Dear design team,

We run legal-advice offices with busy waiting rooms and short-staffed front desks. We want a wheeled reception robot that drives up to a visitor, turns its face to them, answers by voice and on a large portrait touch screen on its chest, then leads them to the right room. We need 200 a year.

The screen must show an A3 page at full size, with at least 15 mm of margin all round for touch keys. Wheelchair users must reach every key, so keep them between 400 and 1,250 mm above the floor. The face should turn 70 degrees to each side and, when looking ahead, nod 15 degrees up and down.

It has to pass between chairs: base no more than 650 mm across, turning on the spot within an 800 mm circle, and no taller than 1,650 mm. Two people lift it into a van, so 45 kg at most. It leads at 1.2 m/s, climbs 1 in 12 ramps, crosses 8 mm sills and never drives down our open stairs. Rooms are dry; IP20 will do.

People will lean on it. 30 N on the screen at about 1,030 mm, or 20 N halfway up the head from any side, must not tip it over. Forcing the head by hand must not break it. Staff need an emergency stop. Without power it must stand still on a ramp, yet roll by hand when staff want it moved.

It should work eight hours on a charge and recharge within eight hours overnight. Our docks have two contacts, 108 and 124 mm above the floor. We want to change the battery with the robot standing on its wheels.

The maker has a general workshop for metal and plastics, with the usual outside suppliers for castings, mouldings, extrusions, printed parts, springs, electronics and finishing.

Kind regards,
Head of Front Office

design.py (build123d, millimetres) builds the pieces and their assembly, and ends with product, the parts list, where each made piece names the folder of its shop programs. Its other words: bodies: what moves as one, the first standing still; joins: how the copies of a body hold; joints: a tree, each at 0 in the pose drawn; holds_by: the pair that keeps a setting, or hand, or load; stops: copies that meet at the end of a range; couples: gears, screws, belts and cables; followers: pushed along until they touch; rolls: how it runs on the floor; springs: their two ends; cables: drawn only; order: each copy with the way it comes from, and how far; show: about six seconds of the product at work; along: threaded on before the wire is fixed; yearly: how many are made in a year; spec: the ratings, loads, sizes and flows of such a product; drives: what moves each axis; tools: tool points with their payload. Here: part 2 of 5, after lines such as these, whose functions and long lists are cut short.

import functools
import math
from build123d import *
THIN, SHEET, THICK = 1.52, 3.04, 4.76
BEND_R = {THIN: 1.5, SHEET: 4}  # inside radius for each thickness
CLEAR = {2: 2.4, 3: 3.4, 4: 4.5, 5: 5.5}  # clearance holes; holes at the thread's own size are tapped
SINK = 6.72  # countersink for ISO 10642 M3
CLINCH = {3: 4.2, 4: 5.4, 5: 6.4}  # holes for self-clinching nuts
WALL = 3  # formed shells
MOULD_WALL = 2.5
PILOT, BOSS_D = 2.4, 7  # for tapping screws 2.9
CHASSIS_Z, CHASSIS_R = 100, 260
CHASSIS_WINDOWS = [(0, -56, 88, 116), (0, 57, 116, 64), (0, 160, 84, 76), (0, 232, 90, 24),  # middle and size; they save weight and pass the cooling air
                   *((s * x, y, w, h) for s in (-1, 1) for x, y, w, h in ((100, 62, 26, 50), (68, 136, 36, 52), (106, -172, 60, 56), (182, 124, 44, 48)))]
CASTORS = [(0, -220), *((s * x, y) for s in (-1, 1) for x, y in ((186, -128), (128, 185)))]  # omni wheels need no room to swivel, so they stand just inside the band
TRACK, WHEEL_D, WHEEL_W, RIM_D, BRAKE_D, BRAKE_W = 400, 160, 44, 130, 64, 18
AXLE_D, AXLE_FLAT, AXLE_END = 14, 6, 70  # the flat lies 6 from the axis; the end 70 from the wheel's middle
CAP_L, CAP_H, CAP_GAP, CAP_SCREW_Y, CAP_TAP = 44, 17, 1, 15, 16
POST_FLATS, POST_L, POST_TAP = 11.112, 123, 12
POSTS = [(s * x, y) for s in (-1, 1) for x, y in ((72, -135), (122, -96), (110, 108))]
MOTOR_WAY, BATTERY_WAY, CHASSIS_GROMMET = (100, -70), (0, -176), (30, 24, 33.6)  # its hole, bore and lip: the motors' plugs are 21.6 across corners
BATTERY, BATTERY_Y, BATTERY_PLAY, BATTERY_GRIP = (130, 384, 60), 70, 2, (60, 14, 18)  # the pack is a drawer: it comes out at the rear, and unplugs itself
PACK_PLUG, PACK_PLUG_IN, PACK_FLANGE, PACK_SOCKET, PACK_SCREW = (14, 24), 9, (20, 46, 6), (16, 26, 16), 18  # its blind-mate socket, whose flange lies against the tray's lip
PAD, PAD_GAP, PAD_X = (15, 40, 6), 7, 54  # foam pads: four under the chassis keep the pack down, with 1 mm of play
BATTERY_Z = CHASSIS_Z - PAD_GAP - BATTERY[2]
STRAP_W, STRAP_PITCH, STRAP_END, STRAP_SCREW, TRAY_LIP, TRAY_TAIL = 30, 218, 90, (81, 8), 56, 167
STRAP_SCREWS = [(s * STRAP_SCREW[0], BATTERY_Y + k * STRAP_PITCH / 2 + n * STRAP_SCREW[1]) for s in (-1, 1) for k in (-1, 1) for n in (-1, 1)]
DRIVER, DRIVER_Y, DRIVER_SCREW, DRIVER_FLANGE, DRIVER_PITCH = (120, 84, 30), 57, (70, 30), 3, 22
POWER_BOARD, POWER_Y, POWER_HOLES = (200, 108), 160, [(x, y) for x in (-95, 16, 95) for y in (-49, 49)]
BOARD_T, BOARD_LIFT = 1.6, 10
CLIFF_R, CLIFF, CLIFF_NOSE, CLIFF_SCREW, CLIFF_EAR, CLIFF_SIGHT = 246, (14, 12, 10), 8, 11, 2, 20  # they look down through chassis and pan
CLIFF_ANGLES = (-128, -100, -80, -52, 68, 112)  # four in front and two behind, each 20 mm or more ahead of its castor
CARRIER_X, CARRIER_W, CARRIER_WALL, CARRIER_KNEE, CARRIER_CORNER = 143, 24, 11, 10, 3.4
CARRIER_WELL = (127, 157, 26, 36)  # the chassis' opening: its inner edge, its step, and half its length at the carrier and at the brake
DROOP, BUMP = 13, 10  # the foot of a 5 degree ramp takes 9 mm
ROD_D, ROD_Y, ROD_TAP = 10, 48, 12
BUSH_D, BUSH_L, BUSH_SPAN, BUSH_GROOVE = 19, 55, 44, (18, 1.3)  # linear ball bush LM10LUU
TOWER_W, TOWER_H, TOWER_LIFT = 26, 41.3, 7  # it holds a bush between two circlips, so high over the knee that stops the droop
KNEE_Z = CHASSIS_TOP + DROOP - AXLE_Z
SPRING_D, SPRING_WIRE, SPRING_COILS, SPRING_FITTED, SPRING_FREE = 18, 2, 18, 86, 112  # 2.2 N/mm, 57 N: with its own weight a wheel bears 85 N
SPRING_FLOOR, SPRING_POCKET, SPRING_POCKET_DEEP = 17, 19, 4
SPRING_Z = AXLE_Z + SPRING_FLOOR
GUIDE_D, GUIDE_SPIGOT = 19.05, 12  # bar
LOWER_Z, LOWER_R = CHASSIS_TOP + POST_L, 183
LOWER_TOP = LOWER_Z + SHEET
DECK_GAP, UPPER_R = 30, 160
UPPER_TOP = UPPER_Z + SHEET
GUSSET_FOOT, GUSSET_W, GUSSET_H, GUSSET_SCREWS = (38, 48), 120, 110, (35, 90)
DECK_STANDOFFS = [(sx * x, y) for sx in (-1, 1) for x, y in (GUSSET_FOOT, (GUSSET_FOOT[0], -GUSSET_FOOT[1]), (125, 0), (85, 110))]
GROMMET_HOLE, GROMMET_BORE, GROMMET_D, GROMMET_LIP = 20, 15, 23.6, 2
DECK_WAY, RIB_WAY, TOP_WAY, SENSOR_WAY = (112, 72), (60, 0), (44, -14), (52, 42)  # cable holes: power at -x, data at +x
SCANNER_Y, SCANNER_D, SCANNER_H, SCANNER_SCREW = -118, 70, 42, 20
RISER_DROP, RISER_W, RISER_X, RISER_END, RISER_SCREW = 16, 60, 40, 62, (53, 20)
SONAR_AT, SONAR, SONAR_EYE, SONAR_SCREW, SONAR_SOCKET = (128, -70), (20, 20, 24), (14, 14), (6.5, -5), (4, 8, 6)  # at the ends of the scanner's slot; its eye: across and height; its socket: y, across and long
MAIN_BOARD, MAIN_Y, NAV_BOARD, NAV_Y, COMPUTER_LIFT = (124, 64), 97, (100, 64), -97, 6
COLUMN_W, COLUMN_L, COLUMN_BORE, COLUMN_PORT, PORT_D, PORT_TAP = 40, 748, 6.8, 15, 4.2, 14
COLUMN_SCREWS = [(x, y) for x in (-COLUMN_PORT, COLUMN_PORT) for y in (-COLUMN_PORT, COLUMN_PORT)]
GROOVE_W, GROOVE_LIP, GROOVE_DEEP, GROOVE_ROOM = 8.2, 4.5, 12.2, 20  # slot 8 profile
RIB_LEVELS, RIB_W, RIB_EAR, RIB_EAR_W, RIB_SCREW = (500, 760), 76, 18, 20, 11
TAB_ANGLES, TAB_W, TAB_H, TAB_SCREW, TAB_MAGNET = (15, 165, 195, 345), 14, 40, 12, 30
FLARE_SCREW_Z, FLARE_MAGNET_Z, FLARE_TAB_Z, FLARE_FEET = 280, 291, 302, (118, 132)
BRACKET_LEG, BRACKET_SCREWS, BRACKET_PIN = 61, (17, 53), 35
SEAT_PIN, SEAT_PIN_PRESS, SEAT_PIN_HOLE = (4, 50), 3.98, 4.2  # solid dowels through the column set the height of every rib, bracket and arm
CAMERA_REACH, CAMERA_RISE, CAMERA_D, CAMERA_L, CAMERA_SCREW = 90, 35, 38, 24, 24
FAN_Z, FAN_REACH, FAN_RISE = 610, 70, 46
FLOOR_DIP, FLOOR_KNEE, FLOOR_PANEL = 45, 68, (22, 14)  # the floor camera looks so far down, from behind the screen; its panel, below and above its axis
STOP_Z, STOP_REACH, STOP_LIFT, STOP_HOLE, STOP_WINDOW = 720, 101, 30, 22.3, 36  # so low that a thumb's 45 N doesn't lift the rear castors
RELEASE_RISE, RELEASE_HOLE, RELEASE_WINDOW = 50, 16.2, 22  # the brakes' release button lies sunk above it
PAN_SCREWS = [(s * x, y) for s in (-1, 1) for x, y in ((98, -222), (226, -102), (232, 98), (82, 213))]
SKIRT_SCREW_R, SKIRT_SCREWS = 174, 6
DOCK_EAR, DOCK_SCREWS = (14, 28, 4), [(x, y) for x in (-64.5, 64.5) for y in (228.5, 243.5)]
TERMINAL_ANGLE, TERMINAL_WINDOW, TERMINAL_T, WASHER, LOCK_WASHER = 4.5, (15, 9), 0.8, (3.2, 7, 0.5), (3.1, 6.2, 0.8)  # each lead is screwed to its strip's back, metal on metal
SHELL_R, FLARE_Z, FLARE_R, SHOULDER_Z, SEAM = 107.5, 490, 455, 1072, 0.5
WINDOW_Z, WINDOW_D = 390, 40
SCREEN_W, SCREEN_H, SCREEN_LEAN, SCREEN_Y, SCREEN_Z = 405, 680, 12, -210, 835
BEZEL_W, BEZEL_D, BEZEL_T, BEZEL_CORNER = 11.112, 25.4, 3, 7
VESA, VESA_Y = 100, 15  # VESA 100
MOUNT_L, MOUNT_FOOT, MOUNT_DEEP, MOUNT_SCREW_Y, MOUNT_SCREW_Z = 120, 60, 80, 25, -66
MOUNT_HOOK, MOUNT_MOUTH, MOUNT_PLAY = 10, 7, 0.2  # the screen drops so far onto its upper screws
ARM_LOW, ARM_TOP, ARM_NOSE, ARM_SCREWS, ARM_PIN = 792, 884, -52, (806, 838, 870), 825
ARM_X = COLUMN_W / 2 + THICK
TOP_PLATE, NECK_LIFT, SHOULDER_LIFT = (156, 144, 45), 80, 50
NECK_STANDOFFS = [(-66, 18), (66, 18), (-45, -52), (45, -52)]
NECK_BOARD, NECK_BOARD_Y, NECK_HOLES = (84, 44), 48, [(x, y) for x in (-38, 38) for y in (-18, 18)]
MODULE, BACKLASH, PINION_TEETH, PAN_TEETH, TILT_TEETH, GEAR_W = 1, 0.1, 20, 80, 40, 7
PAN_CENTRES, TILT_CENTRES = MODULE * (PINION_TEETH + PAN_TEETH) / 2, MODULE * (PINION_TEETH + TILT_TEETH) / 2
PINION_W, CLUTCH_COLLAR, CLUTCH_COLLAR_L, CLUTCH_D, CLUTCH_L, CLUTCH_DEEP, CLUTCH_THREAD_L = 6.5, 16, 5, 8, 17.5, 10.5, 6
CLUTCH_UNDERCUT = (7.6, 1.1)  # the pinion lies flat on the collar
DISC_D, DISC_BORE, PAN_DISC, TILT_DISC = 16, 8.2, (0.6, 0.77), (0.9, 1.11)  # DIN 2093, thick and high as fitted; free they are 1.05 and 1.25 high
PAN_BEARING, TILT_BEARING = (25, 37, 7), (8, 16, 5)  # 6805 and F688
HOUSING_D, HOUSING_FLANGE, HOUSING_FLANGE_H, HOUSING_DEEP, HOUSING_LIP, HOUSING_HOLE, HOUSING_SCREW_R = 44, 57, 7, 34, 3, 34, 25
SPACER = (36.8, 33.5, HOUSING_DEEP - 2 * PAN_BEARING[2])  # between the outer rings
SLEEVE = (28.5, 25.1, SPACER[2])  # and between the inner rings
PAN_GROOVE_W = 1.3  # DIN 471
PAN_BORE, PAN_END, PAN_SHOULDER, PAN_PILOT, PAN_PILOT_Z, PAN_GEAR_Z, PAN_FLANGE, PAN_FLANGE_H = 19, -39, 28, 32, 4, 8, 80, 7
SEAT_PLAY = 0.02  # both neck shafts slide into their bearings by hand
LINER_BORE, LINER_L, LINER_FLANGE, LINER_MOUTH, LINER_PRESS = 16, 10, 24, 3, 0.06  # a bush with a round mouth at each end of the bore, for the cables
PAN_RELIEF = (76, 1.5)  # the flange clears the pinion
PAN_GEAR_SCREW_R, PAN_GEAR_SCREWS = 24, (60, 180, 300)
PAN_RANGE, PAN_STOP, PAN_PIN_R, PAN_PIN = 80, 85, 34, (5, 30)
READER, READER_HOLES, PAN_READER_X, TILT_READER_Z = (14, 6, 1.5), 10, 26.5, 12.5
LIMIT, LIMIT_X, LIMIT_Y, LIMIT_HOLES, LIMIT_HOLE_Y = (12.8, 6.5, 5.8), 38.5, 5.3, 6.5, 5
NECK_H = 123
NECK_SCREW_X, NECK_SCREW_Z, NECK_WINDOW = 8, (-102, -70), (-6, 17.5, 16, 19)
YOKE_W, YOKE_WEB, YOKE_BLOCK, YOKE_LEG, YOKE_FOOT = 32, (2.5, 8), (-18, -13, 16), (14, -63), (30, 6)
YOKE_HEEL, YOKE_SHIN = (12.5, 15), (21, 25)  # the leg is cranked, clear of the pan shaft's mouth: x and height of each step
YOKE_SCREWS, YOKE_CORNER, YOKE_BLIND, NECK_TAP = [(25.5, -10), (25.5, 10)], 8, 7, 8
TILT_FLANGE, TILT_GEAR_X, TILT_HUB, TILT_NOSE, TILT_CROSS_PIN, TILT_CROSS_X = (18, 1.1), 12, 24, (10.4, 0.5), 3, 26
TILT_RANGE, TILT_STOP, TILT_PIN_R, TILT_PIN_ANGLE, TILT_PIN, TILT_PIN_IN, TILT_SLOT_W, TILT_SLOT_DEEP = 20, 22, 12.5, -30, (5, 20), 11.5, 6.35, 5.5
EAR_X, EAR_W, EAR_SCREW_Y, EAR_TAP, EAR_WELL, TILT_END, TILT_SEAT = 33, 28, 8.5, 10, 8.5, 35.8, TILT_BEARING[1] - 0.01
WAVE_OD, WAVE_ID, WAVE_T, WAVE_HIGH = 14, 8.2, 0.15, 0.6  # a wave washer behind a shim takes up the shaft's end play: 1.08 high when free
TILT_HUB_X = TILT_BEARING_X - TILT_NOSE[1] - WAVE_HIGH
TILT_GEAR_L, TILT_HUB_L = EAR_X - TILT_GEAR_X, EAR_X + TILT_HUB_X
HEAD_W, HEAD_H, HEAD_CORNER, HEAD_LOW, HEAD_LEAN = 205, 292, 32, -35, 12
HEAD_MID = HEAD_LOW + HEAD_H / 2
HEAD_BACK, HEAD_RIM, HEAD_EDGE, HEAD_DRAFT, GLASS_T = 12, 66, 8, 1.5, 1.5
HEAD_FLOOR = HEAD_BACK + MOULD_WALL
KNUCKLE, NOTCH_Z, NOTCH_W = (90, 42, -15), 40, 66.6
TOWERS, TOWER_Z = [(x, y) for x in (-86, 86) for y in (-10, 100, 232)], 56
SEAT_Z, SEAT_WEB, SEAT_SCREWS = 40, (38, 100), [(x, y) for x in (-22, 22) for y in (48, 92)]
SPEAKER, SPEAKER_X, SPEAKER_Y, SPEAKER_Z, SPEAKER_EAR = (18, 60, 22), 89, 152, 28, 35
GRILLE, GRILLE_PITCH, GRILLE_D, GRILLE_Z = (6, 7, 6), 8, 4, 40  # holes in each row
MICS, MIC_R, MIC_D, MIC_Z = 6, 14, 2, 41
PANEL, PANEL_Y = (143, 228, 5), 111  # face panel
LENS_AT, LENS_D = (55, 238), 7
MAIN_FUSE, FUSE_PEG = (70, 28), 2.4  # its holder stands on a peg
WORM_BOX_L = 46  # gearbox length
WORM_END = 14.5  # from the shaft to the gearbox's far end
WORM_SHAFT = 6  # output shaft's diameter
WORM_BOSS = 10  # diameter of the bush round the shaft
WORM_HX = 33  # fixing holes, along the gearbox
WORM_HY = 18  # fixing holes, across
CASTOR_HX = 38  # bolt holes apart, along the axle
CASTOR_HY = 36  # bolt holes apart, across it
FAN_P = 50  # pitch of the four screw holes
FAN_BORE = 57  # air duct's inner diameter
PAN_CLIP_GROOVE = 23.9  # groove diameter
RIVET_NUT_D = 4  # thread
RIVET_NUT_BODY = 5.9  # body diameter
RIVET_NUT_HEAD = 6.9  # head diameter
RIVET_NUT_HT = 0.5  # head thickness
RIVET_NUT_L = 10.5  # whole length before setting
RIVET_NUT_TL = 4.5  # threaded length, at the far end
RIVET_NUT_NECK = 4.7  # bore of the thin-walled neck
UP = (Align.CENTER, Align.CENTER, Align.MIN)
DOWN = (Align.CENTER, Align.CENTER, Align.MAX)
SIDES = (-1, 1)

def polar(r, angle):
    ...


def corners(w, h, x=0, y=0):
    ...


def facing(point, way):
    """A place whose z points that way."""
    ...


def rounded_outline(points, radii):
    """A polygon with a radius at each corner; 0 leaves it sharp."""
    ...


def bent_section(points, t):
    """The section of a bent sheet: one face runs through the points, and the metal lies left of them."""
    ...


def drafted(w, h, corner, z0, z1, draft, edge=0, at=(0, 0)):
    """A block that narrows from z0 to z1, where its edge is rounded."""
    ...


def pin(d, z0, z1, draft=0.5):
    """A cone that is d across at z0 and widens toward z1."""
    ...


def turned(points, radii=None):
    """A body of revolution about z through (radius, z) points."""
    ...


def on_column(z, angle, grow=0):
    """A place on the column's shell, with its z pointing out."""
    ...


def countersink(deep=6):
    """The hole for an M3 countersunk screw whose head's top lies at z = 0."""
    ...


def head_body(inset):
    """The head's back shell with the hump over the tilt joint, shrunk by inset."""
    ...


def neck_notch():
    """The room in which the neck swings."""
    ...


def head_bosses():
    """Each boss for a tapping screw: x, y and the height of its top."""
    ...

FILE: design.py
def head_towers():
    """Each hollow tower for a screw from behind: x, y and the height of its top."""
    return [*((x, y, TOWER_Z) for x, y in TOWERS), *((x, y, SEAT_Z - SHEET) for x, y in SEAT_SCREWS)]


def head_room():
    """What the mould's core forms."""
    with BuildPart() as room:
        add(head_body(MOULD_WALL))
        for x, y, top in head_bosses():
            add(Pos(x, y) * pin(BOSS_D - 1, top, HEAD_FLOOR - 1), mode=Mode.SUBTRACT)
            add(Pos(x, y) * pin(PILOT - 0.2, HEAD_FLOOR, top, 0.5))
        for x, y, top in head_towers():
            add(Pos(x, y) * pin(10.5, top, HEAD_FLOOR - 1, 1), mode=Mode.SUBTRACT)
    return room.part


def tower_holes():
    return [Pos(x, y) * turned([(0, HEAD_BACK - 1), (4.1, HEAD_BACK - 1), (3.4, top - MOULD_WALL), (1.8, top - MOULD_WALL), (1.7, top), (0, top)]) for x, y, top in head_towers()]


def head_drillings():
    """What is drilled after moulding: a place on the outside, a diameter and a depth."""
    grille = [(s, SPEAKER_Y + (k - (count - 1) / 2) * GRILLE_PITCH, GRILLE_Z + (row - 1) * 6.5) for s in SIDES for row, count in enumerate(GRILLE) for k in range(count)]
    return [*((facing((s * HEAD_W / 2, y, z), (s, 0, 0)), GRILLE_D, 6) for s, y, z in grille),
            *((facing((x, HEAD_LOW + HEAD_H, MIC_Z + z), (0, 1, 0)), MIC_D, 5) for x, z in (polar(MIC_R, 360 * k / MICS) for k in range(MICS))),
            *((facing((s * KNUCKLE[0] / 2, k * EAR_SCREW_Y, 0), (s, 0, 0)), EAR_WELL, 6) for s in SIDES for k in SIDES)]


@functools.cache
def head_moulding():
    with BuildPart() as shell:
        add(head_body(0))
        add([head_room(), neck_notch(), *tower_holes()], mode=Mode.SUBTRACT)
    return shell.part


def make_head_back():
    with BuildPart() as shell:
        add(head_moulding())
        add([place * Solid.make_cylinder(d / 2, deep, Plane((0, 0, -deep))) for place, d, deep in head_drillings()], mode=Mode.SUBTRACT)
    return shell.part


def frame_openings():
    """The head frame's window for the face panel, and its hole for the lens."""
    return [drafted(PANEL[0] + 3, PANEL[1] + 3, 3, HEAD_RIM - 1, HEAD_RIM + MOULD_WALL + 1, 1, at=(0, PANEL_Y)), Pos(*LENS_AT) * pin(LENS_D + 0.4, HEAD_RIM + MOULD_WALL + 1, HEAD_RIM - 1, 1)]


def make_head_frame():
    lip = MOULD_WALL + 0.25
    with BuildPart() as frame:
        add(drafted(HEAD_W - 2 * lip, HEAD_H - 2 * lip, HEAD_CORNER - lip, HEAD_RIM, HEAD_RIM - 3, 3, at=(0, HEAD_MID)))
        add(drafted(HEAD_W - 2 * lip - 2.8, HEAD_H - 2 * lip - 2.8, HEAD_CORNER - lip - 1.4, HEAD_RIM - 3, HEAD_RIM, 2, at=(0, HEAD_MID)), mode=Mode.SUBTRACT)
        add(drafted(HEAD_W, HEAD_H, HEAD_CORNER, HEAD_RIM + MOULD_WALL, HEAD_RIM, 1, at=(0, HEAD_MID)))
        add(frame_openings(), mode=Mode.SUBTRACT)
        for x, y in TOWERS:
            add(Pos(x, y) * pin(BOSS_D - 1, TOWER_Z, HEAD_RIM))
            add(Pos(x, y) * pin(PILOT - 0.1, HEAD_RIM + 0.5, TOWER_Z), mode=Mode.SUBTRACT)
    return frame.part


# Frame

def castor_screws():
    return [p for x, y in CASTORS for p in corners(CASTOR_HX, CASTOR_HY, x, y)]


def driver_screws():
    return corners(2 * DRIVER_SCREW[0], 2 * DRIVER_SCREW[1], 0, DRIVER_Y)


def rod_places():
    return corners(2 * CARRIER_X, 2 * ROD_Y)


def cliff_places():
    return [Location((*polar(CLIFF_R, a), 0), (0, 0, a + 90)) for a in CLIFF_ANGLES]


def cliff_screws():
    return [tuple((place * Pos(s * CLIFF_SCREW)).position)[:2] for place in cliff_places() for s in SIDES]


def wheel_opening(side):
    """For a wheel, with its brake and its carrier; it is open to the rim."""
    (inner, step, neck, brake), near, long = CARRIER_WELL, (TRACK - WHEEL_W) / 2 - 5, WHEEL_D / 2 + 5
    half = [(inner, neck), (step, neck), (step, brake), (near, brake), (near, long), (CHASSIS_R + 10, long)]
    outline = [(x, -y) for x, y in half] + half[::-1]
    return rounded_outline([(side * x, y) for x, y in outline[::side]], [2] * 12)


def make_chassis_plate():
    """Wheels and castors come out downward, once the bumper pan is off."""
    with BuildPart() as plate:
        with BuildSketch():
            Circle(CHASSIS_R)
            add([wheel_opening(s) for s in SIDES], mode=Mode.SUBTRACT)
            for x, y, w, h in CHASSIS_WINDOWS:
                with Locations((x, y)):
                    RectangleRounded(w, h, 10, mode=Mode.SUBTRACT)
            with Locations(*castor_screws()):
                Circle(CLINCH[5] / 2, mode=Mode.SUBTRACT)
            with Locations(*mirrored(MOTOR_WAY), BATTERY_WAY):
                Circle(CHASSIS_GROMMET[0] / 2, mode=Mode.SUBTRACT)
            with Locations(*cliff_places()):
                Circle(CLIFF_NOSE / 2 + 0.3, mode=Mode.SUBTRACT)
            with Locations(*POSTS, *rod_places()):
                Circle(CLEAR[5] / 2, mode=Mode.SUBTRACT)
            with Locations(*PAN_SCREWS, *STRAP_SCREWS):
                Circle(CLINCH[4] / 2, mode=Mode.SUBTRACT)
            with Locations(*[(x, y + POWER_Y) for x, y in POWER_HOLES], *cliff_screws()):
                Circle(3 / 2, mode=Mode.SUBTRACT)
            with Locations(*DOCK_SCREWS, *driver_screws()):
                Circle(4 / 2, mode=Mode.SUBTRACT)
        extrude(amount=SHEET)
    return plate.part


def pack_end():
    """The middle of the pack's front end, with y up and z pointing forward."""
    return Plane.XZ.offset(BATTERY[1] / 2).location * Pos(Y=BATTERY[2] / 2)


def make_battery_tray():
    """Two straps that hang from the chassis, on a spine whose lip stops the pack and carries its socket; the pack lies on z = 0."""
    wide, long, top = BATTERY[0] / 2 + BATTERY_PLAY, BATTERY[1] / 2 + PACK_FLANGE[2], CHASSIS_Z - BATTERY_Z
    strap = Plane.XZ * bent_section([(STRAP_END, top), (wide, top), (wide, 0), (-wide, 0), (-wide, top), (-STRAP_END, top)], THIN)
    with BuildPart() as tray:
        extrude(Plane.YZ * bent_section([(TRAY_TAIL, 0), (-long, 0), (-long, TRAY_LIP)], THIN), amount=STRAP_W / 2, both=True)
        for s in SIDES:
            extrude(Pos(Y=s * STRAP_PITCH / 2) * strap, amount=STRAP_W / 2, both=True)
        with Locations(*[(x, y - BATTERY_Y, top) for x, y in STRAP_SCREWS]):
            Cylinder(CLEAR[4] / 2, 4 * THIN, mode=Mode.SUBTRACT)
        with BuildSketch(pack_end() * Pos(Z=PACK_FLANGE[2])):
            RectangleRounded(PACK_SOCKET[0] + 0.8, PACK_SOCKET[1] + 0.8, 1)
            with GridLocations(0, 2 * PACK_SCREW, 1, 2):
                Circle(CLEAR[3] / 2)
        extrude(amount=THIN, mode=Mode.SUBTRACT)
    return tray.part


def make_battery_pad():
    with BuildPart() as pad:
        with BuildSketch():
            RectangleRounded(*PAD[:2], 3)
        extrude(amount=PAD[2])
    return pad.part


def carrier_towers():
    """Corners and radii from a tower's outer foot, over its top, down into the spring's room."""
    low, inner, outer, room = KNEE_Z + TOWER_LIFT, ROD_Y - TOWER_W / 2, ROD_Y + TOWER_W / 2, CAP_L / 2 - CARRIER_WALL
    return [((outer, low), 1), ((outer, low + TOWER_H), 1), ((inner, low + TOWER_H), 1), ((inner, low + 15), 7), ((room, low), 7), ((room, SPRING_FLOOR + SPRING_POCKET_DEEP), 7)]


def symmetric_outline(half):
    return rounded_outline(*zip(*half, *(((-x, y), r) for (x, y), r in half[::-1])))


def carrier_outline():
    """Seen from the side, about the axle: the slot for its flat, the seat for the cap, the knees and the towers."""
    stem, slot, knee = CAP_L / 2, AXLE_D / 2 + 0.1, CAP_L / 2 + CARRIER_KNEE
    return symmetric_outline([((slot, AXLE_FLAT), CARRIER_CORNER), ((slot, 0), 0), ((stem, 0), 2), ((stem, KNEE_Z), CARRIER_CORNER), ((knee, KNEE_Z), 1), ((knee, KNEE_Z + TOWER_LIFT), CARRIER_CORNER),
                              *carrier_towers()])


def carrier_screws():
    return [facing((s * CAP_SCREW_Y, 0, 0), (0, 1, 0)) for s in SIDES]


def make_wheel_carrier():
    """It lies along x, with the axle along z and y up."""
    with BuildPart() as carrier:
        extrude(carrier_outline(), amount=CARRIER_W / 2, both=True)
        with Locations(*[facing((s * ROD_Y, KNEE_Z + TOWER_LIFT + TOWER_H, 0), (0, 1, 0)) for s in SIDES]):
            Cylinder(BUSH_D / 2, TOWER_H, align=DOWN, mode=Mode.SUBTRACT)
            Cone(BUSH_D / 2, BUSH_D / 2 + 0.3, 0.3, align=DOWN, mode=Mode.SUBTRACT)
        with Locations(facing((0, SPRING_FLOOR, 0), (0, 1, 0))):
            Cylinder(SPRING_POCKET / 2, KNEE_Z, align=UP, mode=Mode.SUBTRACT)
        with Locations(*carrier_screws()):
            Cylinder(5 / 2, CAP_TAP, align=UP, mode=Mode.SUBTRACT)
    return carrier.part


def make_axle_cap():
    """It lies along x, with the axle along z."""
    with BuildPart() as cap:
        with BuildSketch():
            with Locations((0, -CAP_GAP - CAP_H / 2)):
                RectangleRounded(CAP_L, CAP_H, 2)
            with Locations((0, 0.1)):
                Circle(AXLE_D / 2 + 0.1, mode=Mode.SUBTRACT)
        extrude(amount=CARRIER_W / 2, both=True)
        with Locations(*[facing((s * CAP_SCREW_Y, 0, 0), (0, -1, 0)) for s in SIDES]):
            Cylinder(CLEAR[5] / 2, 2 * CAP_H, align=UP, mode=Mode.SUBTRACT)
    return cap.part


def make_post():
    with BuildPart() as post:
        with BuildSketch():
            RegularPolygon(POST_FLATS / 2, 6, major_radius=False)
        extrude(amount=POST_L)
        with Locations((0, 0, POST_TAP / 2), (0, 0, POST_L - POST_TAP / 2)):
            Cylinder(5 / 2, POST_TAP, mode=Mode.SUBTRACT)
    return post.part


def tube(profile, bore):
    return turned([(bore / 2, profile[0][1]), *profile, (bore / 2, profile[-1][1])])


def spring_guide_profile():
    """From the spring's top: the spigot, whose end is the bump stop, and the stem under the deck."""
    r, end = GUIDE_SPIGOT / 2, BUMP - SPRING_FITTED
    return [(r - 0.5, end), (r, end + 0.5), (r, 0), (GUIDE_D / 2, 0), (GUIDE_D / 2, LOWER_Z - SPRING_Z - SPRING_FITTED)]


def make_spring_guide():
    profile = spring_guide_profile()
    with BuildPart() as guide:
        add(turned([(0, profile[0][1]), *profile, (0, profile[-1][1])]))
        with Locations((0, 0, profile[-1][1])):
            Cylinder(5 / 2, CAP_TAP, align=DOWN, mode=Mode.SUBTRACT)
    return guide.part


def make_spring():
    with BuildPart() as spring:
        Cylinder(SPRING_D / 2, SPRING_FITTED, align=UP)
        Cylinder(SPRING_D / 2 - SPRING_WIRE, SPRING_FITTED, align=UP, mode=Mode.SUBTRACT)
    return spring.part


def mirrored(point):
    return [(s * point[0], point[1]) for s in SIDES]


def make_lower_deck():
    with BuildPart() as deck:
        with BuildSketch():
            Circle(LOWER_R)
            with Locations((0, SCANNER_Y)):
                Circle(SCANNER_D / 2 + 2, mode=Mode.SUBTRACT)
            with Locations(*mirrored(DECK_WAY)):
                Circle(GROMMET_HOLE / 2, mode=Mode.SUBTRACT)
            with Locations(*POSTS, *rod_places(), *mirrored((CARRIER_X, 0)), *DECK_STANDOFFS, *COLUMN_SCREWS):
                Circle(CLEAR[5] / 2, mode=Mode.SUBTRACT)
            with Locations(*mirrored(SONAR_AT)):
                with Locations(*mirrored(SONAR_SCREW)):
                    Circle(CLEAR[3] / 2, mode=Mode.SUBTRACT)
                with Locations((0, SONAR_SOCKET[0])):
                    Circle(SONAR_SOCKET[1] / 2 + 0.5, mode=Mode.SUBTRACT)
            with PolarLocations(SKIRT_SCREW_R, SKIRT_SCREWS):
                Circle(CLINCH[4] / 2, mode=Mode.SUBTRACT)
            with Locations(*corners(2 * RISER_SCREW[0], 2 * RISER_SCREW[1], 0, SCANNER_Y)):
                Circle(3 / 2, mode=Mode.SUBTRACT)
        extrude(amount=SHEET)
    return deck.part


def computer_screws():
    return [*corners(MAIN_BOARD[0] - 8, MAIN_BOARD[1] - 8, 0, MAIN_Y), *corners(NAV_BOARD[0] - 8, NAV_BOARD[1] - 8, 0, NAV_Y)]


def flare_feet():
    return [polar(r, a) for a in TAB_ANGLES for r in FLARE_FEET]


def make_upper_deck():
    with BuildPart() as deck:
        with BuildSketch():
            Circle(UPPER_R)
            Rectangle(COLUMN_W + 0.6, COLUMN_W + 0.6, mode=Mode.SUBTRACT)
            with Locations(*mirrored(DECK_WAY)):
                Circle(GROMMET_HOLE / 2, mode=Mode.SUBTRACT)
            with Locations(*DECK_STANDOFFS):
                Circle(CLEAR[5] / 2, mode=Mode.SUBTRACT)
            with Locations(*computer_screws(), *flare_feet()):
                Circle(3 / 2, mode=Mode.SUBTRACT)
        extrude(amount=SHEET)
    return deck.part


def make_scanner_riser():
    """It hangs under the lower deck, whose underside is z = 0."""
    with BuildPart() as riser:
        extrude(Plane.XZ * bent_section([(RISER_END, 0), (RISER_X, 0), (RISER_X, -RISER_DROP), (-RISER_X, -RISER_DROP), (-RISER_X, 0), (-RISER_END, 0)], THIN), amount=RISER_W / 2, both=True)
        with Locations(*corners(2 * RISER_SCREW[0], 2 * RISER_SCREW[1]), *corners(2 * SCANNER_SCREW, 2 * SCANNER_SCREW)):
            Cylinder(CLEAR[3] / 2, 3 * RISER_DROP, mode=Mode.SUBTRACT)
    return riser.part


def column_outline():
    """The slot 8 profile's outer corners, once round."""
    a, lip, floor = COLUMN_W / 2, COLUMN_W / 2 - GROOVE_LIP, COLUMN_W / 2 - GROOVE_DEEP
    half = [(a - 1, a), (GROOVE_W / 2, a), (GROOVE_W / 2, lip), (GROOVE_ROOM / 2, lip), (GROOVE_ROOM / 2, floor + 4.4), (GROOVE_ROOM / 2 - 4.4, floor)]
    side = [complex(x, y) for x, y in half + [(-x, y) for x, y in half[::-1]]]
    return [((p * turn).real, (p * turn).imag) for turn in (1, 1j, -1, -1j) for p in side]


def seat_pins():
    """On the column's axis, from below: under each rib, and through the brackets and the screen's arms; the fan's and the floor camera's share one."""
    levels = [WINDOW_Z + CAMERA_RISE + BRACKET_PIN, FAN_Z - FAN_RISE - BRACKET_PIN, STOP_Z - STOP_LIFT - BRACKET_PIN, *(z - SEAT_PIN[0] / 2 for z in RIB_LEVELS)]
    return [*(facing((0, 0, z), (0, 1, 0)) for z in sorted(levels)), facing((0, 0, ARM_PIN), (1, 0, 0))]


def make_column():
    with BuildPart() as column:
        with BuildSketch():
            Polygon(*column_outline(), align=None)
            Circle(COLUMN_BORE / 2, mode=Mode.SUBTRACT)
            with Locations(*COLUMN_SCREWS):
                Circle(PORT_D / 2, mode=Mode.SUBTRACT)
        extrude(amount=COLUMN_L)
        with Locations(*[(x, y, z) for x, y in COLUMN_SCREWS for z in (PORT_TAP / 2, COLUMN_L - PORT_TAP / 2)]):
            Cylinder(5 / 2, PORT_TAP, mode=Mode.SUBTRACT)
        with Locations(*[Pos(Z=-LOWER_TOP) * place for place in seat_pins()]):
            Cylinder(SEAT_PIN_PRESS / 2, COLUMN_W, mode=Mode.SUBTRACT)
    return column.part


def make_gusset():
    x, shoulder = COLUMN_W / 2, 14
    with BuildPart() as gusset:
        extrude(Plane.XZ * bent_section([(x, GUSSET_H), (x, 0), (GUSSET_FOOT[0] + 10, 0)], SHEET), amount=GUSSET_W / 2, both=True)
        outline = [(-GUSSET_W / 2, 0), (GUSSET_W / 2, 0), (GUSSET_W / 2, shoulder), (x, GUSSET_H), (-x, GUSSET_H), (-GUSSET_W / 2, shoulder)]
        extrude(Plane.YZ * rounded_outline(outline, [0, 0, 0, 6, 6, 0]), amount=GUSSET_W, mode=Mode.INTERSECT)
        with Locations(*[(GUSSET_FOOT[0], s * GUSSET_FOOT[1]) for s in SIDES], *[facing((x, 0, z), (1, 0, 0)) for z in GUSSET_SCREWS]):
            Cylinder(CLEAR[5] / 2, 4 * SHEET, mode=Mode.SUBTRACT)
    return gusset.part


def rib_reach():
    return math.sqrt((SHELL_R - WALL) ** 2 - (TAB_W / 2) ** 2)


def rib_nuts():
    """Behind each tab."""
    return [facing((*polar(rib_reach() - THIN, a), TAB_SCREW), (*polar(-1, a), 0)) for a in TAB_ANGLES]


def make_shell_rib():
    """It sits round the column; its four tabs carry the shells and draw the side covers' magnets."""
    reach, a = rib_reach(), COLUMN_W / 2 + 0.1
    root = reach - 8
    tab = Plane.XZ * bent_section([(root - 12, 0), (reach, 0), (reach, TAB_H)], THIN)
    ear = Plane.XZ * bent_section([(a, RIB_EAR), (a, 0), (a + 8, 0)], THIN)
    with BuildPart() as rib:
        with BuildSketch():
            RectangleRounded(2 * root - 12, RIB_W, 6)
            Rectangle(2 * a + 1, 2 * a + 1, mode=Mode.SUBTRACT)
            RectangleRounded(2 * a + 10, RIB_EAR_W + 6, 1, mode=Mode.SUBTRACT)
            with Locations(*mirrored(RIB_WAY)):
                Circle(GROMMET_HOLE / 2, mode=Mode.SUBTRACT)
        extrude(amount=THIN)
        for angle in TAB_ANGLES:
            extrude(Rot(Z=angle) * tab, amount=TAB_W / 2, both=True)
        with Locations(*rib_nuts()):
            Cylinder(CLINCH[3] / 2, 4 * THIN, mode=Mode.SUBTRACT)
        for angle in (0, 180):
            extrude(Rot(Z=angle) * ear, amount=RIB_EAR_W / 2, both=True)
        with Locations((0, 0, RIB_SCREW)):
            Cylinder(CLEAR[5] / 2, 2 * a + 4 * THIN, rotation=(0, 90, 0), mode=Mode.SUBTRACT)
    return rib.part


def flare_seat(angle):
    return on_column(FLARE_SCREW_Z, angle) * Pos(Z=-WALL - 0.15)


def make_flare_bracket():
    """It stands on the upper deck, and its tab leans with the shell."""
    seat = flare_seat(0)
    way = Plane(seat).z_dir
    tab_x = lambda z: seat.position.X - (z - seat.position.Z) * way.Z / way.X
    with BuildPart() as bracket:
        extrude(Plane.XZ * bent_section([(FLARE_FEET[0] - 7, 0), (tab_x(UPPER_TOP), 0), (tab_x(FLARE_TAB_Z), FLARE_TAB_Z - UPPER_TOP)], THIN), amount=TAB_W / 2, both=True)
        with Locations(*[(r, 0) for r in FLARE_FEET]):
            Cylinder(CLEAR[3] / 2, 4 * THIN, mode=Mode.SUBTRACT)
        with Locations(Pos(Z=-UPPER_TOP) * seat):
            Cylinder(CLINCH[3] / 2, 4 * THIN, mode=Mode.SUBTRACT)
    return bracket.part


def leg_holes():
    """A bracket's leg lies on the column's face, on a seat pin and two screws."""
    with BuildSketch(Plane.XZ) as holes:
        with Locations(*[(0, -z) for z in BRACKET_SCREWS]):
            Circle(CLEAR[5] / 2)
        with Locations((0, -BRACKET_PIN)):
            Circle(SEAT_PIN_HOLE / 2)
    return holes.sketch


def column_bracket(reach, width, rise, above, holes):
    """A Z of sheet: a leg on the column's face, a web at z = 0 and a panel at y = reach, with holes (x, height above rise, diameter)."""
    with BuildPart() as bracket:
        extrude(Plane.YZ * bent_section([(reach - SHEET, rise + above), (reach - SHEET, 0), (COLUMN_W / 2, 0), (COLUMN_W / 2, -BRACKET_LEG)], SHEET), amount=width / 2, both=True)
        fillet(bracket.edges().filter_by(Axis.Y).group_by(Axis.Z)[-1] + bracket.edges().filter_by(Axis.Y).group_by(Axis.Z)[0], 3)
        extrude(leg_holes(), amount=-reach, mode=Mode.SUBTRACT)
        with BuildSketch(Plane.XZ):
            for x, z, d in holes:
                with Locations((x, rise + z)):
                    Circle(d / 2)
        extrude(amount=-reach - 1, mode=Mode.SUBTRACT)
    return bracket.part


def floor_seat():
    """On the outer face of the floor bracket's panel, with z along the camera's axis and y up the panel."""
    along, out = polar(FLOOR_PANEL[0], 90 - FLOOR_DIP), polar(SHEET, -FLOOR_DIP)
    return Plane((0, FLOOR_KNEE + along[0] + out[0], along[1] + out[1]), x_dir=(-1, 0, 0), z_dir=(0, *out)).location


def make_floor_bracket():
    """Like the others, but its panel leans out, so that the camera looks down."""
    y, z = polar(sum(FLOOR_PANEL), 90 - FLOOR_DIP)
    with BuildPart() as bracket:
        extrude(Plane.YZ * bent_section([(FLOOR_KNEE + y, z), (FLOOR_KNEE, 0), (COLUMN_W / 2, 0), (COLUMN_W / 2, -BRACKET_LEG)], SHEET), amount=CAMERA_SCREW + 5, both=True)
        fillet(bracket.edges().filter_by(Axis(floor_seat())).group_by(Axis.Z)[-1] + bracket.edges().filter_by(Axis.Y).group_by(Axis.Z)[0], 3)
        extrude(leg_holes(), amount=-FLOOR_KNEE, mode=Mode.SUBTRACT)
        with Locations(floor_seat()):
            with GridLocations(2 * CAMERA_SCREW, 0, 2, 1):
                Cylinder(3 / 2, 4 * SHEET, mode=Mode.SUBTRACT)
    return bracket.part


def make_camera_bracket():
    return column_bracket(CAMERA_REACH, 58, CAMERA_RISE, 20, [(0, 0, 14), *((s * CAMERA_SCREW, 0, 3) for s in SIDES)])


def make_fan_bracket():
    return column_bracket(FAN_REACH, 68, FAN_RISE, 34, [(0, 0, FAN_BORE), *((x, z, CLEAR[4]) for x, z in corners(FAN_P, FAN_P))])


def make_stop_bracket():
    return column_bracket(STOP_REACH, 44, STOP_LIFT, RELEASE_RISE + 14, [(0, 0, STOP_HOLE), (0, RELEASE_RISE, RELEASE_HOLE)])

def on_screen(y, z):
    """The y and z of a point that is given in the screen's own frame."""
    along, out = polar(1, 90 - SCREEN_LEAN), polar(1, 180 - SCREEN_LEAN)
    return SCREEN_Y + y * along[0] + z * out[0], SCREEN_Z + y * along[1] + z * out[1]


def make_screen_arm():
    """Its x and y are the robot's y and z."""
    y, z = on_screen(0, ARM_NOSE)
    nose = lambda level: (y + (level - z) * math.tan(math.radians(SCREEN_LEAN)), level)
    with BuildPart() as arm:
        extrude(rounded_outline([nose(ARM_LOW), (COLUMN_W / 2, ARM_LOW), (COLUMN_W / 2, ARM_TOP), nose(ARM_TOP)], [6] * 4), amount=THICK)
        with Locations(*[(0, level) for level in ARM_SCREWS]):
            Hole(CLEAR[5] / 2)
        with Locations((0, ARM_PIN)):
            Hole(SEAT_PIN_HOLE / 2)
        with Locations(*[on_screen(VESA_Y + s * MOUNT_SCREW_Y, MOUNT_SCREW_Z) for s in SIDES]):
            Hole(CLINCH[5] / 2)
    return arm.part


def make_screen_mount():
    """An angle on two of the display's VESA holes. Either slot hooks on a screw, so that the screen hangs while it is fastened."""
    x = ARM_X + MOUNT_PLAY
    r, mouth = CLEAR[5] / 2, MOUNT_SCREW_Y - MOUNT_HOOK
    way_in = [(mouth - MOUNT_MOUTH / 2 - 2, -MOUNT_DEEP), (mouth + MOUNT_MOUTH / 2 + 2, -MOUNT_DEEP), (mouth + MOUNT_MOUTH / 2, 4 - MOUNT_DEEP), (mouth + MOUNT_MOUTH / 2, MOUNT_SCREW_Z - r),
              (MOUNT_SCREW_Y, MOUNT_SCREW_Z - r), (MOUNT_SCREW_Y, MOUNT_SCREW_Z + r), (mouth - MOUNT_MOUTH / 2, MOUNT_SCREW_Z + r), (mouth - MOUNT_MOUTH / 2, 4 - MOUNT_DEEP)]
    hook = rounded_outline(way_in, [0, 0, 0, 1.5, 0, 0, 2, 0])
    with BuildPart() as mount:
        extrude(Plane.XZ * bent_section([(MOUNT_FOOT, -BEZEL_D), (x, -BEZEL_D), (x, -MOUNT_DEEP)], SHEET), amount=MOUNT_L / 2, both=True)
        fillet(mount.edges().filter_by(Axis.X).group_by(Axis.Z)[0], 12)
        with Locations(*[(VESA / 2, s * VESA / 2, -BEZEL_D) for s in SIDES]):
            Cylinder(CLEAR[4] / 2, 4 * SHEET, mode=Mode.SUBTRACT)
        with BuildSketch(Plane.YZ.offset(x)):
            add(hook)
            with Locations((MOUNT_SCREW_Y, MOUNT_SCREW_Z)):
                Circle(r)
            mirror(about=Plane.YZ)
        extrude(amount=SHEET, mode=Mode.SUBTRACT)
    return mount.part


# Neck

def make_column_plate():
    with BuildPart() as plate:
        with BuildSketch():
            RectangleRounded(*TOP_PLATE)
            with Locations(*COLUMN_SCREWS):
                Circle(CLEAR[5] / 2, mode=Mode.SUBTRACT)
            with Locations(*NECK_STANDOFFS):
                Circle(CLINCH[4] / 2, mode=Mode.SUBTRACT)
            with Locations(*mirrored(TOP_WAY)):
                Circle(GROMMET_HOLE / 2, mode=Mode.SUBTRACT)
            with Locations(*[(x, y + NECK_BOARD_Y) for x, y in NECK_HOLES]):
                Circle(3 / 2, mode=Mode.SUBTRACT)
        extrude(amount=SHEET)
    return plate.part


def motor_screws():
    """About a worm motor's shaft, with its motor toward -x."""
    return corners(WORM_HX, WORM_HY, WORM_END - WORM_BOX_L / 2)


def housing_screws():
    return [polar(HOUSING_SCREW_R, a) for a in (45, 135, 225, 315)]


def neck_plate_sinks():
    return housing_screws() + [(x, y + PAN_CENTRES) for x, y in motor_screws()]


def limit_screws():
    return [(s * LIMIT_X + k * LIMIT_HOLES / 2, LIMIT_Y) for s in SIDES for k in SIDES]


def make_neck_plate():
    with BuildPart() as plate:
        with BuildSketch():
            RectangleRounded(*TOP_PLATE)
            Circle(PAN_BEARING[1] / 2 - 2, mode=Mode.SUBTRACT)  # its rim keeps the bearings in
            SlotArc(CenterArc((0, 0), PAN_PIN_R, -90 - PAN_STOP + 1, 2 * PAN_STOP - 2), PAN_PIN[0] + 1.2, mode=Mode.SUBTRACT)  # its ends are the hard stops
            with Locations((0, PAN_CENTRES)):
                Circle(WORM_BOSS / 2 + 0.5, mode=Mode.SUBTRACT)
            with Locations(*NECK_STANDOFFS):
                Circle(CLEAR[4] / 2, mode=Mode.SUBTRACT)
            with Locations(*limit_screws(), *[(PAN_READER_X, s * READER_HOLES / 2) for s in SIDES]):
                Circle(2 / 2, mode=Mode.SUBTRACT)
            with Locations(SENSOR_WAY):  # for the angle sensor's lead
                Circle(GROMMET_HOLE / 2, mode=Mode.SUBTRACT)
        extrude(amount=SHEET)
        add([Pos(x, y, SHEET) * countersink() for x, y in neck_plate_sinks()], mode=Mode.SUBTRACT)
    return plate.part


def pan_housing_profiles():
    """Outside and inside, from the flange's face down."""
    low, seat = -HOUSING_DEEP - HOUSING_LIP, PAN_BEARING[1] / 2
    return ([(HOUSING_FLANGE / 2, 0), (HOUSING_FLANGE / 2, -HOUSING_FLANGE_H), (HOUSING_D / 2, -HOUSING_FLANGE_H), (HOUSING_D / 2, low + 0.5), (HOUSING_D / 2 - 0.5, low)],
            [(seat + 0.5, 0), (seat, -0.5), (seat, -HOUSING_DEEP), (HOUSING_HOLE / 2, -HOUSING_DEEP), (HOUSING_HOLE / 2, low)])


def make_pan_housing():
    outside, inside = pan_housing_profiles()
    with BuildPart() as housing:
        add(turned(outside + inside[::-1]))
        with Locations(*housing_screws()):
            Cylinder(3 / 2, HOUSING_FLANGE_H, align=DOWN, mode=Mode.SUBTRACT)
    return housing.part


def make_pan_spacer():
    with BuildPart() as spacer:
        Cylinder(SPACER[0] / 2, SPACER[2], align=UP)
        Cylinder(SPACER[1] / 2, SPACER[2], align=UP, mode=Mode.SUBTRACT)
    return spacer.part


def make_pan_sleeve():
    with BuildPart() as sleeve:
        Cylinder(SLEEVE[0] / 2, SLEEVE[2], align=UP)
        Cylinder(SLEEVE[1] / 2, SLEEVE[2], align=UP, mode=Mode.SUBTRACT)
        chamfer(sleeve.edges().filter_by(GeomType.CIRCLE).group_by(SortBy.RADIUS)[0], 0.3)
    return sleeve.part


def pan_shaft_profile():
    seat, flange = (PAN_BEARING[0] - SEAT_PLAY) / 2, PAN_GEAR_Z + GEAR_W
    return [(seat - 0.5, PAN_END), (seat, PAN_END + 1), (seat, 0), (PAN_SHOULDER / 2, 0), (PAN_SHOULDER / 2, PAN_PILOT_Z), (PAN_PILOT / 2 - 0.52, PAN_PILOT_Z), (PAN_PILOT / 2 - 0.02, PAN_PILOT_Z + 0.5),
            (PAN_PILOT / 2 - 0.02, flange), (PAN_RELIEF[0] / 2, flange), (PAN_RELIEF[0] / 2, flange + PAN_RELIEF[1]), (PAN_FLANGE / 2, flange + PAN_RELIEF[1]), (PAN_FLANGE / 2, flange + PAN_FLANGE_H)]


def make_pan_shaft():
    with BuildPart() as shaft:
        add(tube(pan_shaft_profile(), PAN_BORE))
        chamfer(shaft.edges().filter_by(GeomType.CIRCLE).group_by(SortBy.RADIUS)[0], 0.5)
        with BuildSketch(Plane.XY.offset(-HOUSING_DEEP)):
            Circle(PAN_BEARING[0])
            Circle(PAN_CLIP_GROOVE / 2, mode=Mode.SUBTRACT)
        extrude(amount=-PAN_GROOVE_W, mode=Mode.SUBTRACT)
        with BuildSketch(Plane.XY.offset(PAN_GEAR_Z + GEAR_W)):
            with Locations(*YOKE_SCREWS):
                Circle(4 / 2)
            with Locations(*[polar(PAN_GEAR_SCREW_R, a) for a in PAN_GEAR_SCREWS]):
                Circle(3 / 2)
            with Locations((0, -PAN_PIN_R)):
                Circle(PAN_PIN[0] / 2 - 0.015)
        extrude(amount=PAN_FLANGE_H, mode=Mode.SUBTRACT)
    return shaft.part


def pan_liner_profile():
    """Its outside, from the spigot's end; the flange's seat is z = 0."""
    r = (PAN_BORE + LINER_PRESS) / 2
    return [(r - 0.4, -LINER_L), (r, 1 - LINER_L), (r, 0), (LINER_FLANGE / 2, 0), (LINER_FLANGE / 2, LINER_MOUTH)]


def make_pan_liner():
    with BuildPart() as liner:
        add(tube(pan_liner_profile(), LINER_BORE))
        fillet(liner.edges().filter_by(GeomType.CIRCLE).group_by(Axis.Z)[-1].sort_by(SortBy.RADIUS)[0], LINER_MOUTH)
        chamfer(liner.edges().filter_by(GeomType.CIRCLE).group_by(Axis.Z)[0].sort_by(SortBy.RADIUS)[0], 0.4)
    return liner.part


def gear_outline(teeth):
    """Involute teeth of 20 degrees; the first stands on +x."""
    pitch, alpha = MODULE * teeth / 2, math.radians(20)
    base, tip, root = pitch * math.cos(alpha), pitch + MODULE, pitch - 1.25 * MODULE
    involute = lambda r: math.tan(math.acos(base / r)) - math.acos(base / r)
    half = lambda r: math.degrees((math.pi * MODULE / 2 - BACKLASH) / (2 * pitch) + involute(pitch) - involute(max(r, base)))
    radii = [root + (tip - root) * k / 5 for k in range(6)]
    flank = lambda middle, side: [polar(r, middle + side * half(r)) for r in radii]
    with BuildSketch() as gear:
        with BuildLine():
            for middle in (360 * k / teeth for k in range(teeth)):
                rising, falling = flank(middle, -1), flank(middle, 1)
                Spline(*rising)
                ThreePointArc(rising[-1], polar(tip, middle), falling[-1])
                Spline(*falling)
                ThreePointArc(falling[0], polar(root, middle + 180 / teeth), flank(middle + 360 / teeth, -1)[0])
        make_face()
    return gear.sketch


def make_pinion():
    with BuildPart() as pinion:
        extrude(gear_outline(PINION_TEETH), amount=PINION_W, dir=(0, 0, 1))
        Hole(CLUTCH_D / 2 + 0.015)
    return pinion.part


def clutch_hub_profile():
    """From the motor's side: the collar, and the stub that carries pinion, spring and nut."""
    return [(CLUTCH_COLLAR / 2, 0), (CLUTCH_COLLAR / 2, CLUTCH_COLLAR_L), (CLUTCH_D / 2, CLUTCH_COLLAR_L), (CLUTCH_D / 2, CLUTCH_L - 0.6), (CLUTCH_D / 2 - 0.6, CLUTCH_L)]


def make_clutch_hub():
    bore = WORM_SHAFT / 2 + 0.01
    with BuildPart() as hub:
        add(turned([(bore, 0), *clutch_hub_profile(), (0, CLUTCH_L), (0, CLUTCH_DEEP + 1.6), (bore, CLUTCH_DEEP + 0.5)]))
        with BuildSketch(Plane.XY.offset(CLUTCH_COLLAR_L)):
            Circle(CLUTCH_COLLAR / 2)
            Circle(CLUTCH_UNDERCUT[0] / 2, mode=Mode.SUBTRACT)
        extrude(amount=CLUTCH_UNDERCUT[1], mode=Mode.SUBTRACT)
        with Locations(facing((0, 0, CLUTCH_COLLAR_L / 2), (1, 0, 0))):
            Cylinder(3 / 2, CLUTCH_COLLAR, align=UP, mode=Mode.SUBTRACT)
    return hub.part


def make_pan_gear():
    with BuildPart() as gear:
        extrude(gear_outline(PAN_TEETH), amount=GEAR_W, dir=(0, 0, 1))
        Hole(PAN_PILOT / 2)
        with Locations((0, -PAN_PIN_R)):
            Hole(CLEAR[5] / 2)
        add([facing((*polar(PAN_GEAR_SCREW_R, a), 0), (0, 0, -1)) * countersink(GEAR_W + 1) for a in PAN_GEAR_SCREWS], mode=Mode.SUBTRACT)
    return gear.part


def tilt_slot_angle():
    """Half the arc of the stop slot's centre line."""
    return round(TILT_STOP - math.degrees((TILT_SLOT_W - TILT_PIN[0]) / 2 / TILT_PIN_R))


def hub_screws(lean):
    """Two holes that lie along the head's face, on a hub whose x is the robot's y."""
    return [polar(s * EAR_SCREW_Y, 90 - lean) for s in SIDES]


def make_tilt_gear():
    """Its hub passes through the neck's cover, and the head seat is screwed to it."""
    with BuildPart() as gear:
        extrude(gear_outline(TILT_TEETH), amount=GEAR_W, dir=(0, 0, 1))
        add(turned([(0, 0), (TILT_HUB / 2, 0), (TILT_HUB / 2, TILT_GEAR_L - 0.5), (TILT_HUB / 2 - 0.5, TILT_GEAR_L), (0, TILT_GEAR_L)]))
        Hole(TILT_BEARING[0] / 2 + 0.01)
        with BuildSketch():
            SlotArc(CenterArc((0, 0), TILT_PIN_R, TILT_PIN_ANGLE - tilt_slot_angle(), 2 * tilt_slot_angle()), TILT_SLOT_W)
        extrude(amount=TILT_SLOT_DEEP, mode=Mode.SUBTRACT)
        with Locations(*[(x, y, TILT_GEAR_L) for x, y in hub_screws(HEAD_LEAN)]):
            Cylinder(4 / 2, EAR_TAP, align=DOWN, mode=Mode.SUBTRACT)
        with Locations(facing((0, 0, TILT_CROSS_X - TILT_GEAR_X), (1, 0, 0))):
            Cylinder(TILT_CROSS_PIN / 2, 2 * TILT_HUB, mode=Mode.SUBTRACT)
    return gear.part


def tilt_hub_profile():
    """From the face that the wave washer lies on."""
    r = TILT_HUB / 2
    return [(r, 0), (r, TILT_HUB_L - 0.5), (r - 0.5, TILT_HUB_L)]


def make_tilt_hub():
    with BuildPart() as hub:
        add(tube(tilt_hub_profile(), TILT_BEARING[0] + 0.02))
        with Locations(*[(x, y, TILT_HUB_L) for x, y in hub_screws(-HEAD_LEAN)]):
            Cylinder(4 / 2, EAR_TAP, align=DOWN, mode=Mode.SUBTRACT)
        with Locations(facing((0, 0, TILT_CROSS_X + TILT_HUB_X), (1, 0, 0))):
            Cylinder(TILT_CROSS_PIN / 2, 2 * TILT_HUB, mode=Mode.SUBTRACT)
    return hub.part


def make_tilt_shaft():
    """Along x, with a cross pin for each hub; the head seat's forks hang on its ends while they are screwed on."""
    with BuildPart() as shaft:
        Cylinder((TILT_BEARING[0] - SEAT_PLAY) / 2, 2 * TILT_END, rotation=(0, 90, 0))
        chamfer(shaft.edges().filter_by(GeomType.CIRCLE), 0.4)
        with Locations(*[(s * TILT_CROSS_X, 0, 0) for s in SIDES]):
            Cylinder(TILT_CROSS_PIN / 2, 10, rotation=(90, 0, 0), mode=Mode.SUBTRACT)
    return shaft.part


def yoke_profile():
    """Seen from the front: foot, cranked leg, the web that carries the motor, and the block with the bearings."""
    (x0, x1), (left, under, top), (leg, knee), (toe, foot), (heel, arch), (shin, ankle) = YOKE_WEB, YOKE_BLOCK, YOKE_LEG, YOKE_FOOT, YOKE_HEEL, YOKE_SHIN
    crank = [(x0, arch), (heel, arch), (heel, 0), (toe, 0), (toe, foot), (shin, foot), (shin, ankle), (leg, ankle)]
    return rounded_outline([*((x, z - NECK_H) for x, z in crank), (leg, knee - 6), (x1, knee), (x1, top), (left, top), (left, under), (x0, under)], [0] * 14)


def yoke_motor_screws():
    return [facing((YOKE_WEB[1], y, x - TILT_CENTRES), (1, 0, 0)) for x, y in motor_screws()]


def make_neck_yoke():
    face = Plane.YZ.offset(YOKE_WEB[1])
    with BuildPart() as yoke:
        extrude(Plane.XZ * yoke_profile(), amount=YOKE_W / 2, both=True)
        fillet(yoke.edges().filter_by(Axis.X).group_by(Axis.Z)[-1], YOKE_CORNER)
        with BuildSketch(face):
            Circle(TILT_SEAT / 2)
            with Locations((0, -TILT_CENTRES)):
                Circle(WORM_BOSS / 2 + 0.5)
        extrude(amount=YOKE_BLOCK[0] - YOKE_WEB[1], mode=Mode.SUBTRACT)
        with BuildSketch(face):
            with Locations(polar(TILT_PIN_R, TILT_PIN_ANGLE)):
                Circle(TILT_PIN[0] / 2 - 0.015)
        extrude(amount=-TILT_PIN_IN - 1, mode=Mode.SUBTRACT)
        with BuildSketch(face):
            with Locations(*[(s * READER_HOLES / 2, TILT_READER_Z) for s in SIDES]):
                Circle(2 / 2)
        extrude(amount=-YOKE_BLIND, mode=Mode.SUBTRACT)
        add([place * countersink() for place in yoke_motor_screws()], mode=Mode.SUBTRACT)
        with Locations(*[facing((NECK_SCREW_X, s * YOKE_W / 2, z), (0, -s, 0)) for s in SIDES for z in NECK_SCREW_Z]):
            Cylinder(3 / 2, NECK_TAP, align=UP, mode=Mode.SUBTRACT)
        with Locations(*[(x, y, -NECK_H) for x, y in YOKE_SCREWS]):
            Cylinder(CLEAR[4] / 2, YOKE_FOOT[1], align=UP, mode=Mode.SUBTRACT)
    return yoke.part


def make_head_seat():
    """A channel on the head's towers; its ears fork over the tilt shaft and are screwed to the hubs."""
    low, top = SEAT_WEB
    x, edge, slot, half = EAR_X + SHEET, SEAT_Z - SHEET - BEND_R[SHEET], TILT_BEARING[0] / 2 + 0.15, EAR_W / 2
    ear = [(top, edge), (0, edge), (-half, 10), (-half, -7), (-slot, -7), (-slot, slot), (slot, slot), (slot, -7), (half, -7), (half, HEAD_FLOOR + 2), (top, HEAD_FLOOR + 2)]
    with BuildPart() as seat:
        extrude(Plane.XZ.offset(-low) * bent_section([(x, edge - 2), (x, SEAT_Z), (-x, SEAT_Z), (-x, edge - 2)], SHEET), amount=top - low, dir=(0, 1, 0))
        for s in SIDES:
            extrude(Plane.YZ.offset(s * EAR_X) * rounded_outline(ear, [0, 8, 8, 4, 1.5, 2, 2, 1.5, 4, 2, 3]), amount=SHEET, dir=(s, 0, 0))
        with Locations(*[(0, s * EAR_SCREW_Y) for s in SIDES]):
            Cylinder(CLEAR[4] / 2, 2 * x + 2, rotation=(0, 90, 0), mode=Mode.SUBTRACT)
        with Locations(*[(bx, by, SEAT_Z) for bx, by in SEAT_SCREWS]):
            Cylinder(3 / 2, 4 * SHEET, mode=Mode.SUBTRACT)
    return seat.part


# Boards, without their parts

def bare_board(size, holes):
    with BuildPart() as board:
        with BuildSketch():
            RectangleRounded(*size, 3)
            with Locations(*holes):
                Circle(3.2 / 2, mode=Mode.SUBTRACT)
        extrude(amount=BOARD_T)
    return board.part


def make_power_board():
    with BuildPart() as board:
        add(bare_board(POWER_BOARD, POWER_HOLES))
        with Locations(MAIN_FUSE):
            Hole(FUSE_PEG / 2)
    return board.part


def make_neck_board():
    return bare_board(NECK_BOARD, NECK_HOLES)


# Bought parts

SCREW_HEADS = {"ISO4762": {2: (3.8, 2, 1.5), 4: (7, 4, 3), 5: (8.5, 5, 4)}, "ISO7380": {3: (5.7, 1.65, 2), 4: (7.6, 2.2, 2.5), 5: (9.5, 2.75, 3)},
               "ISO10642": {3: (SINK, 1.86, 2)}, "TAPPING": {2.9: (5.5, 2.4, 0)}}  # across, high, key


@functools.cache
def make_screw(standard, d, length):
    across, high, key = SCREW_HEADS[standard][d]
    r, rim = d / 2, across / 2
    shank = [(0, -length), (0.3, -length), (r, 2.3 - length)] if standard == "TAPPING" else [(0, -length), (0.76 * r, -length), (r, 0.12 * d - length)]
    top = 0 if standard == "ISO10642" else high
    with BuildPart() as screw:
        with BuildSketch(Plane.XZ):
            with BuildLine():
                if standard == "ISO10642":
                    Polyline(*shank, (r, -high), (rim, 0), (0, 0), close=True)
                elif standard == "ISO4762":
                    Polyline(*shank, (r, 0), (rim, 0), (rim, 0.9 * high), (rim - 0.1 * high, high), (0, high), close=True)
                else:
                    edge, flat = (rim, (0.5 if standard == "TAPPING" else 0.15) * high), (0.45 * rim, high)
                    Polyline(flat, (0, high), *shank, (r, 0), (rim, 0), edge)
                    RadiusArc(edge, flat, -rim)
            make_face()
        revolve(axis=Axis.Z)
        with BuildSketch(Plane.XY.offset(top)):
            if key:
                RegularPolygon(key / 2, 6, major_radius=False)
            else:
                Rectangle(2.8, 0.7)
                Rectangle(0.7, 2.8)
        extrude(amount=-0.58 * high, mode=Mode.SUBTRACT)
    return screw.part


def make_set_screw():
    with BuildPart() as screw:
        Cylinder(3 / 2, 5, align=DOWN)
        chamfer(screw.edges().group_by(Axis.Z)[0], 0.36)
        with BuildSketch():
            RegularPolygon(1.5 / 2, 6, major_radius=False)
        extrude(amount=-1.6, mode=Mode.SUBTRACT)
    return screw.part


def ring(bore, across, high):
    with BuildPart() as part:
        Cylinder(across / 2, high, align=UP)
        if bore:
            Cylinder(bore / 2, high, align=UP, mode=Mode.SUBTRACT)
    return part.part


def make_dowel(d, length):
    with BuildPart() as dowel:
        Cylinder(d / 2, length, align=UP)
        chamfer(dowel.edges().filter_by(GeomType.CIRCLE), 0.1 * d)
    return dowel.part


def make_spring_pin(d, length):
    with BuildPart() as pin:
        Cylinder(d / 2, length)
        chamfer(pin.edges().filter_by(GeomType.CIRCLE), 0.1 * d)
        Hole(0.3 * d)
    return pin.part


def make_nut(d, flats, high, insert=0):
    """insert: the height of a lock nut's nylon ring."""
    with BuildPart() as nut:
        with BuildSketch():
            RegularPolygon(flats / 2, 6, major_radius=False)
        extrude(amount=high)
        if insert:
            Cylinder(0.47 * flats, high + insert, align=UP)
        Hole(d / 2)
    return nut.part


def make_clinch_nut(d):
    across, high = {3: (6.3, 1.5), 4: (7.9, 2), 5: (8.7, 2)}[d]
    return tube([(CLINCH[d] / 2, -0.9), (CLINCH[d] / 2, 0), (across / 2, 0), (across / 2, high)], d)


def make_rivet_nut():
    """Setting folds its neck to a collar behind the skirt's wall; it is drawn as sold"""
    with BuildPart() as nut:
        Cylinder(RIVET_NUT_HEAD / 2, RIVET_NUT_HT, align=UP)
        Cylinder(RIVET_NUT_BODY / 2, RIVET_NUT_L - RIVET_NUT_HT, align=DOWN)
        chamfer(nut.faces().sort_by(Axis.Z)[0].edges(), 0.4)
        with Locations((0, 0, (RIVET_NUT_HT - RIVET_NUT_L) / 2 - 0.3)):
            with PolarLocations(RIVET_NUT_BODY / 2, 24):  # straight knurl
                Box(0.3, 0.06 * RIVET_NUT_BODY, RIVET_NUT_L - RIVET_NUT_HT - 0.6, mode=Mode.SUBTRACT)
        Cylinder(RIVET_NUT_D / 2, 3 * RIVET_NUT_L, mode=Mode.SUBTRACT)
        with Locations((0, 0, RIVET_NUT_HT - RIVET_NUT_L + RIVET_NUT_TL)):  # the neck that folds
            Cylinder(RIVET_NUT_NECK / 2, RIVET_NUT_L, align=UP, mode=Mode.SUBTRACT)
    return nut.part


def make_disc_spring(t, high):
    return turned([(DISC_D / 2, 0), (DISC_D / 2, t), (DISC_BORE / 2, high), (DISC_BORE / 2, high - t)])


def make_wave_washer():
    wave = (WAVE_HIGH - WAVE_T) / 2
    rim = lambda d: Edge.make_spline([(*polar(d / 2, a), wave + wave * math.cos(math.radians(3 * a))) for a in range(0, 360, 10)], periodic=True)
    with BuildPart() as washer:
        extrude(Face.make_surface_from_curves(rim(WAVE_ID), rim(WAVE_OD)), amount=WAVE_T, dir=(0, 0, 1))
    return washer.part


def make_guide_rod():
    with BuildPart() as rod:
        Cylinder(ROD_D / 2, POST_L, align=UP)
        chamfer(rod.edges().filter_by(GeomType.CIRCLE), 0.5)
        with Locations((0, 0, ROD_TAP / 2), (0, 0, POST_L - ROD_TAP / 2)):
            Cylinder(5 / 2, ROD_TAP, mode=Mode.SUBTRACT)
    return rod.part


def make_linear_bush():
    root, wide = BUSH_GROOVE
    with BuildPart() as bush:
        Cylinder(BUSH_D / 2, BUSH_L, align=UP)
        chamfer(bush.edges().filter_by(GeomType.CIRCLE), 0.02 * BUSH_D)
        with Locations(*[(0, 0, (BUSH_L + s * (BUSH_SPAN - wide)) / 2) for s in SIDES]):  # grooves for the circlips
            Cylinder(BUSH_D, wide, mode=Mode.SUBTRACT)
            Cylinder(root / 2, wide)
        with Locations((0, 0, 0), (0, 0, BUSH_L)):  # the end seals lie a little inside the sleeve
            Cylinder(0.3 * BUSH_D + 0.2 * ROD_D, 0.06 * BUSH_D, mode=Mode.SUBTRACT)
        Hole(ROD_D / 2 + 0.02)
    return bush.part


def make_lock_washer():
    """Drawn pressed flat."""
    with BuildPart() as washer:
        add(ring(*LOCK_WASHER))
        with Locations(Location((LOCK_WASHER[1] / 2, 0, LOCK_WASHER[2] / 2), (30, 0, 0))):  # the slanting split
            Box(LOCK_WASHER[1] / 2 + 1, 0.3, 4 * LOCK_WASHER[2], mode=Mode.SUBTRACT)
    return washer.part


STANDOFF_FLATS = {3: 5.5, 4: 7, 5: 8}
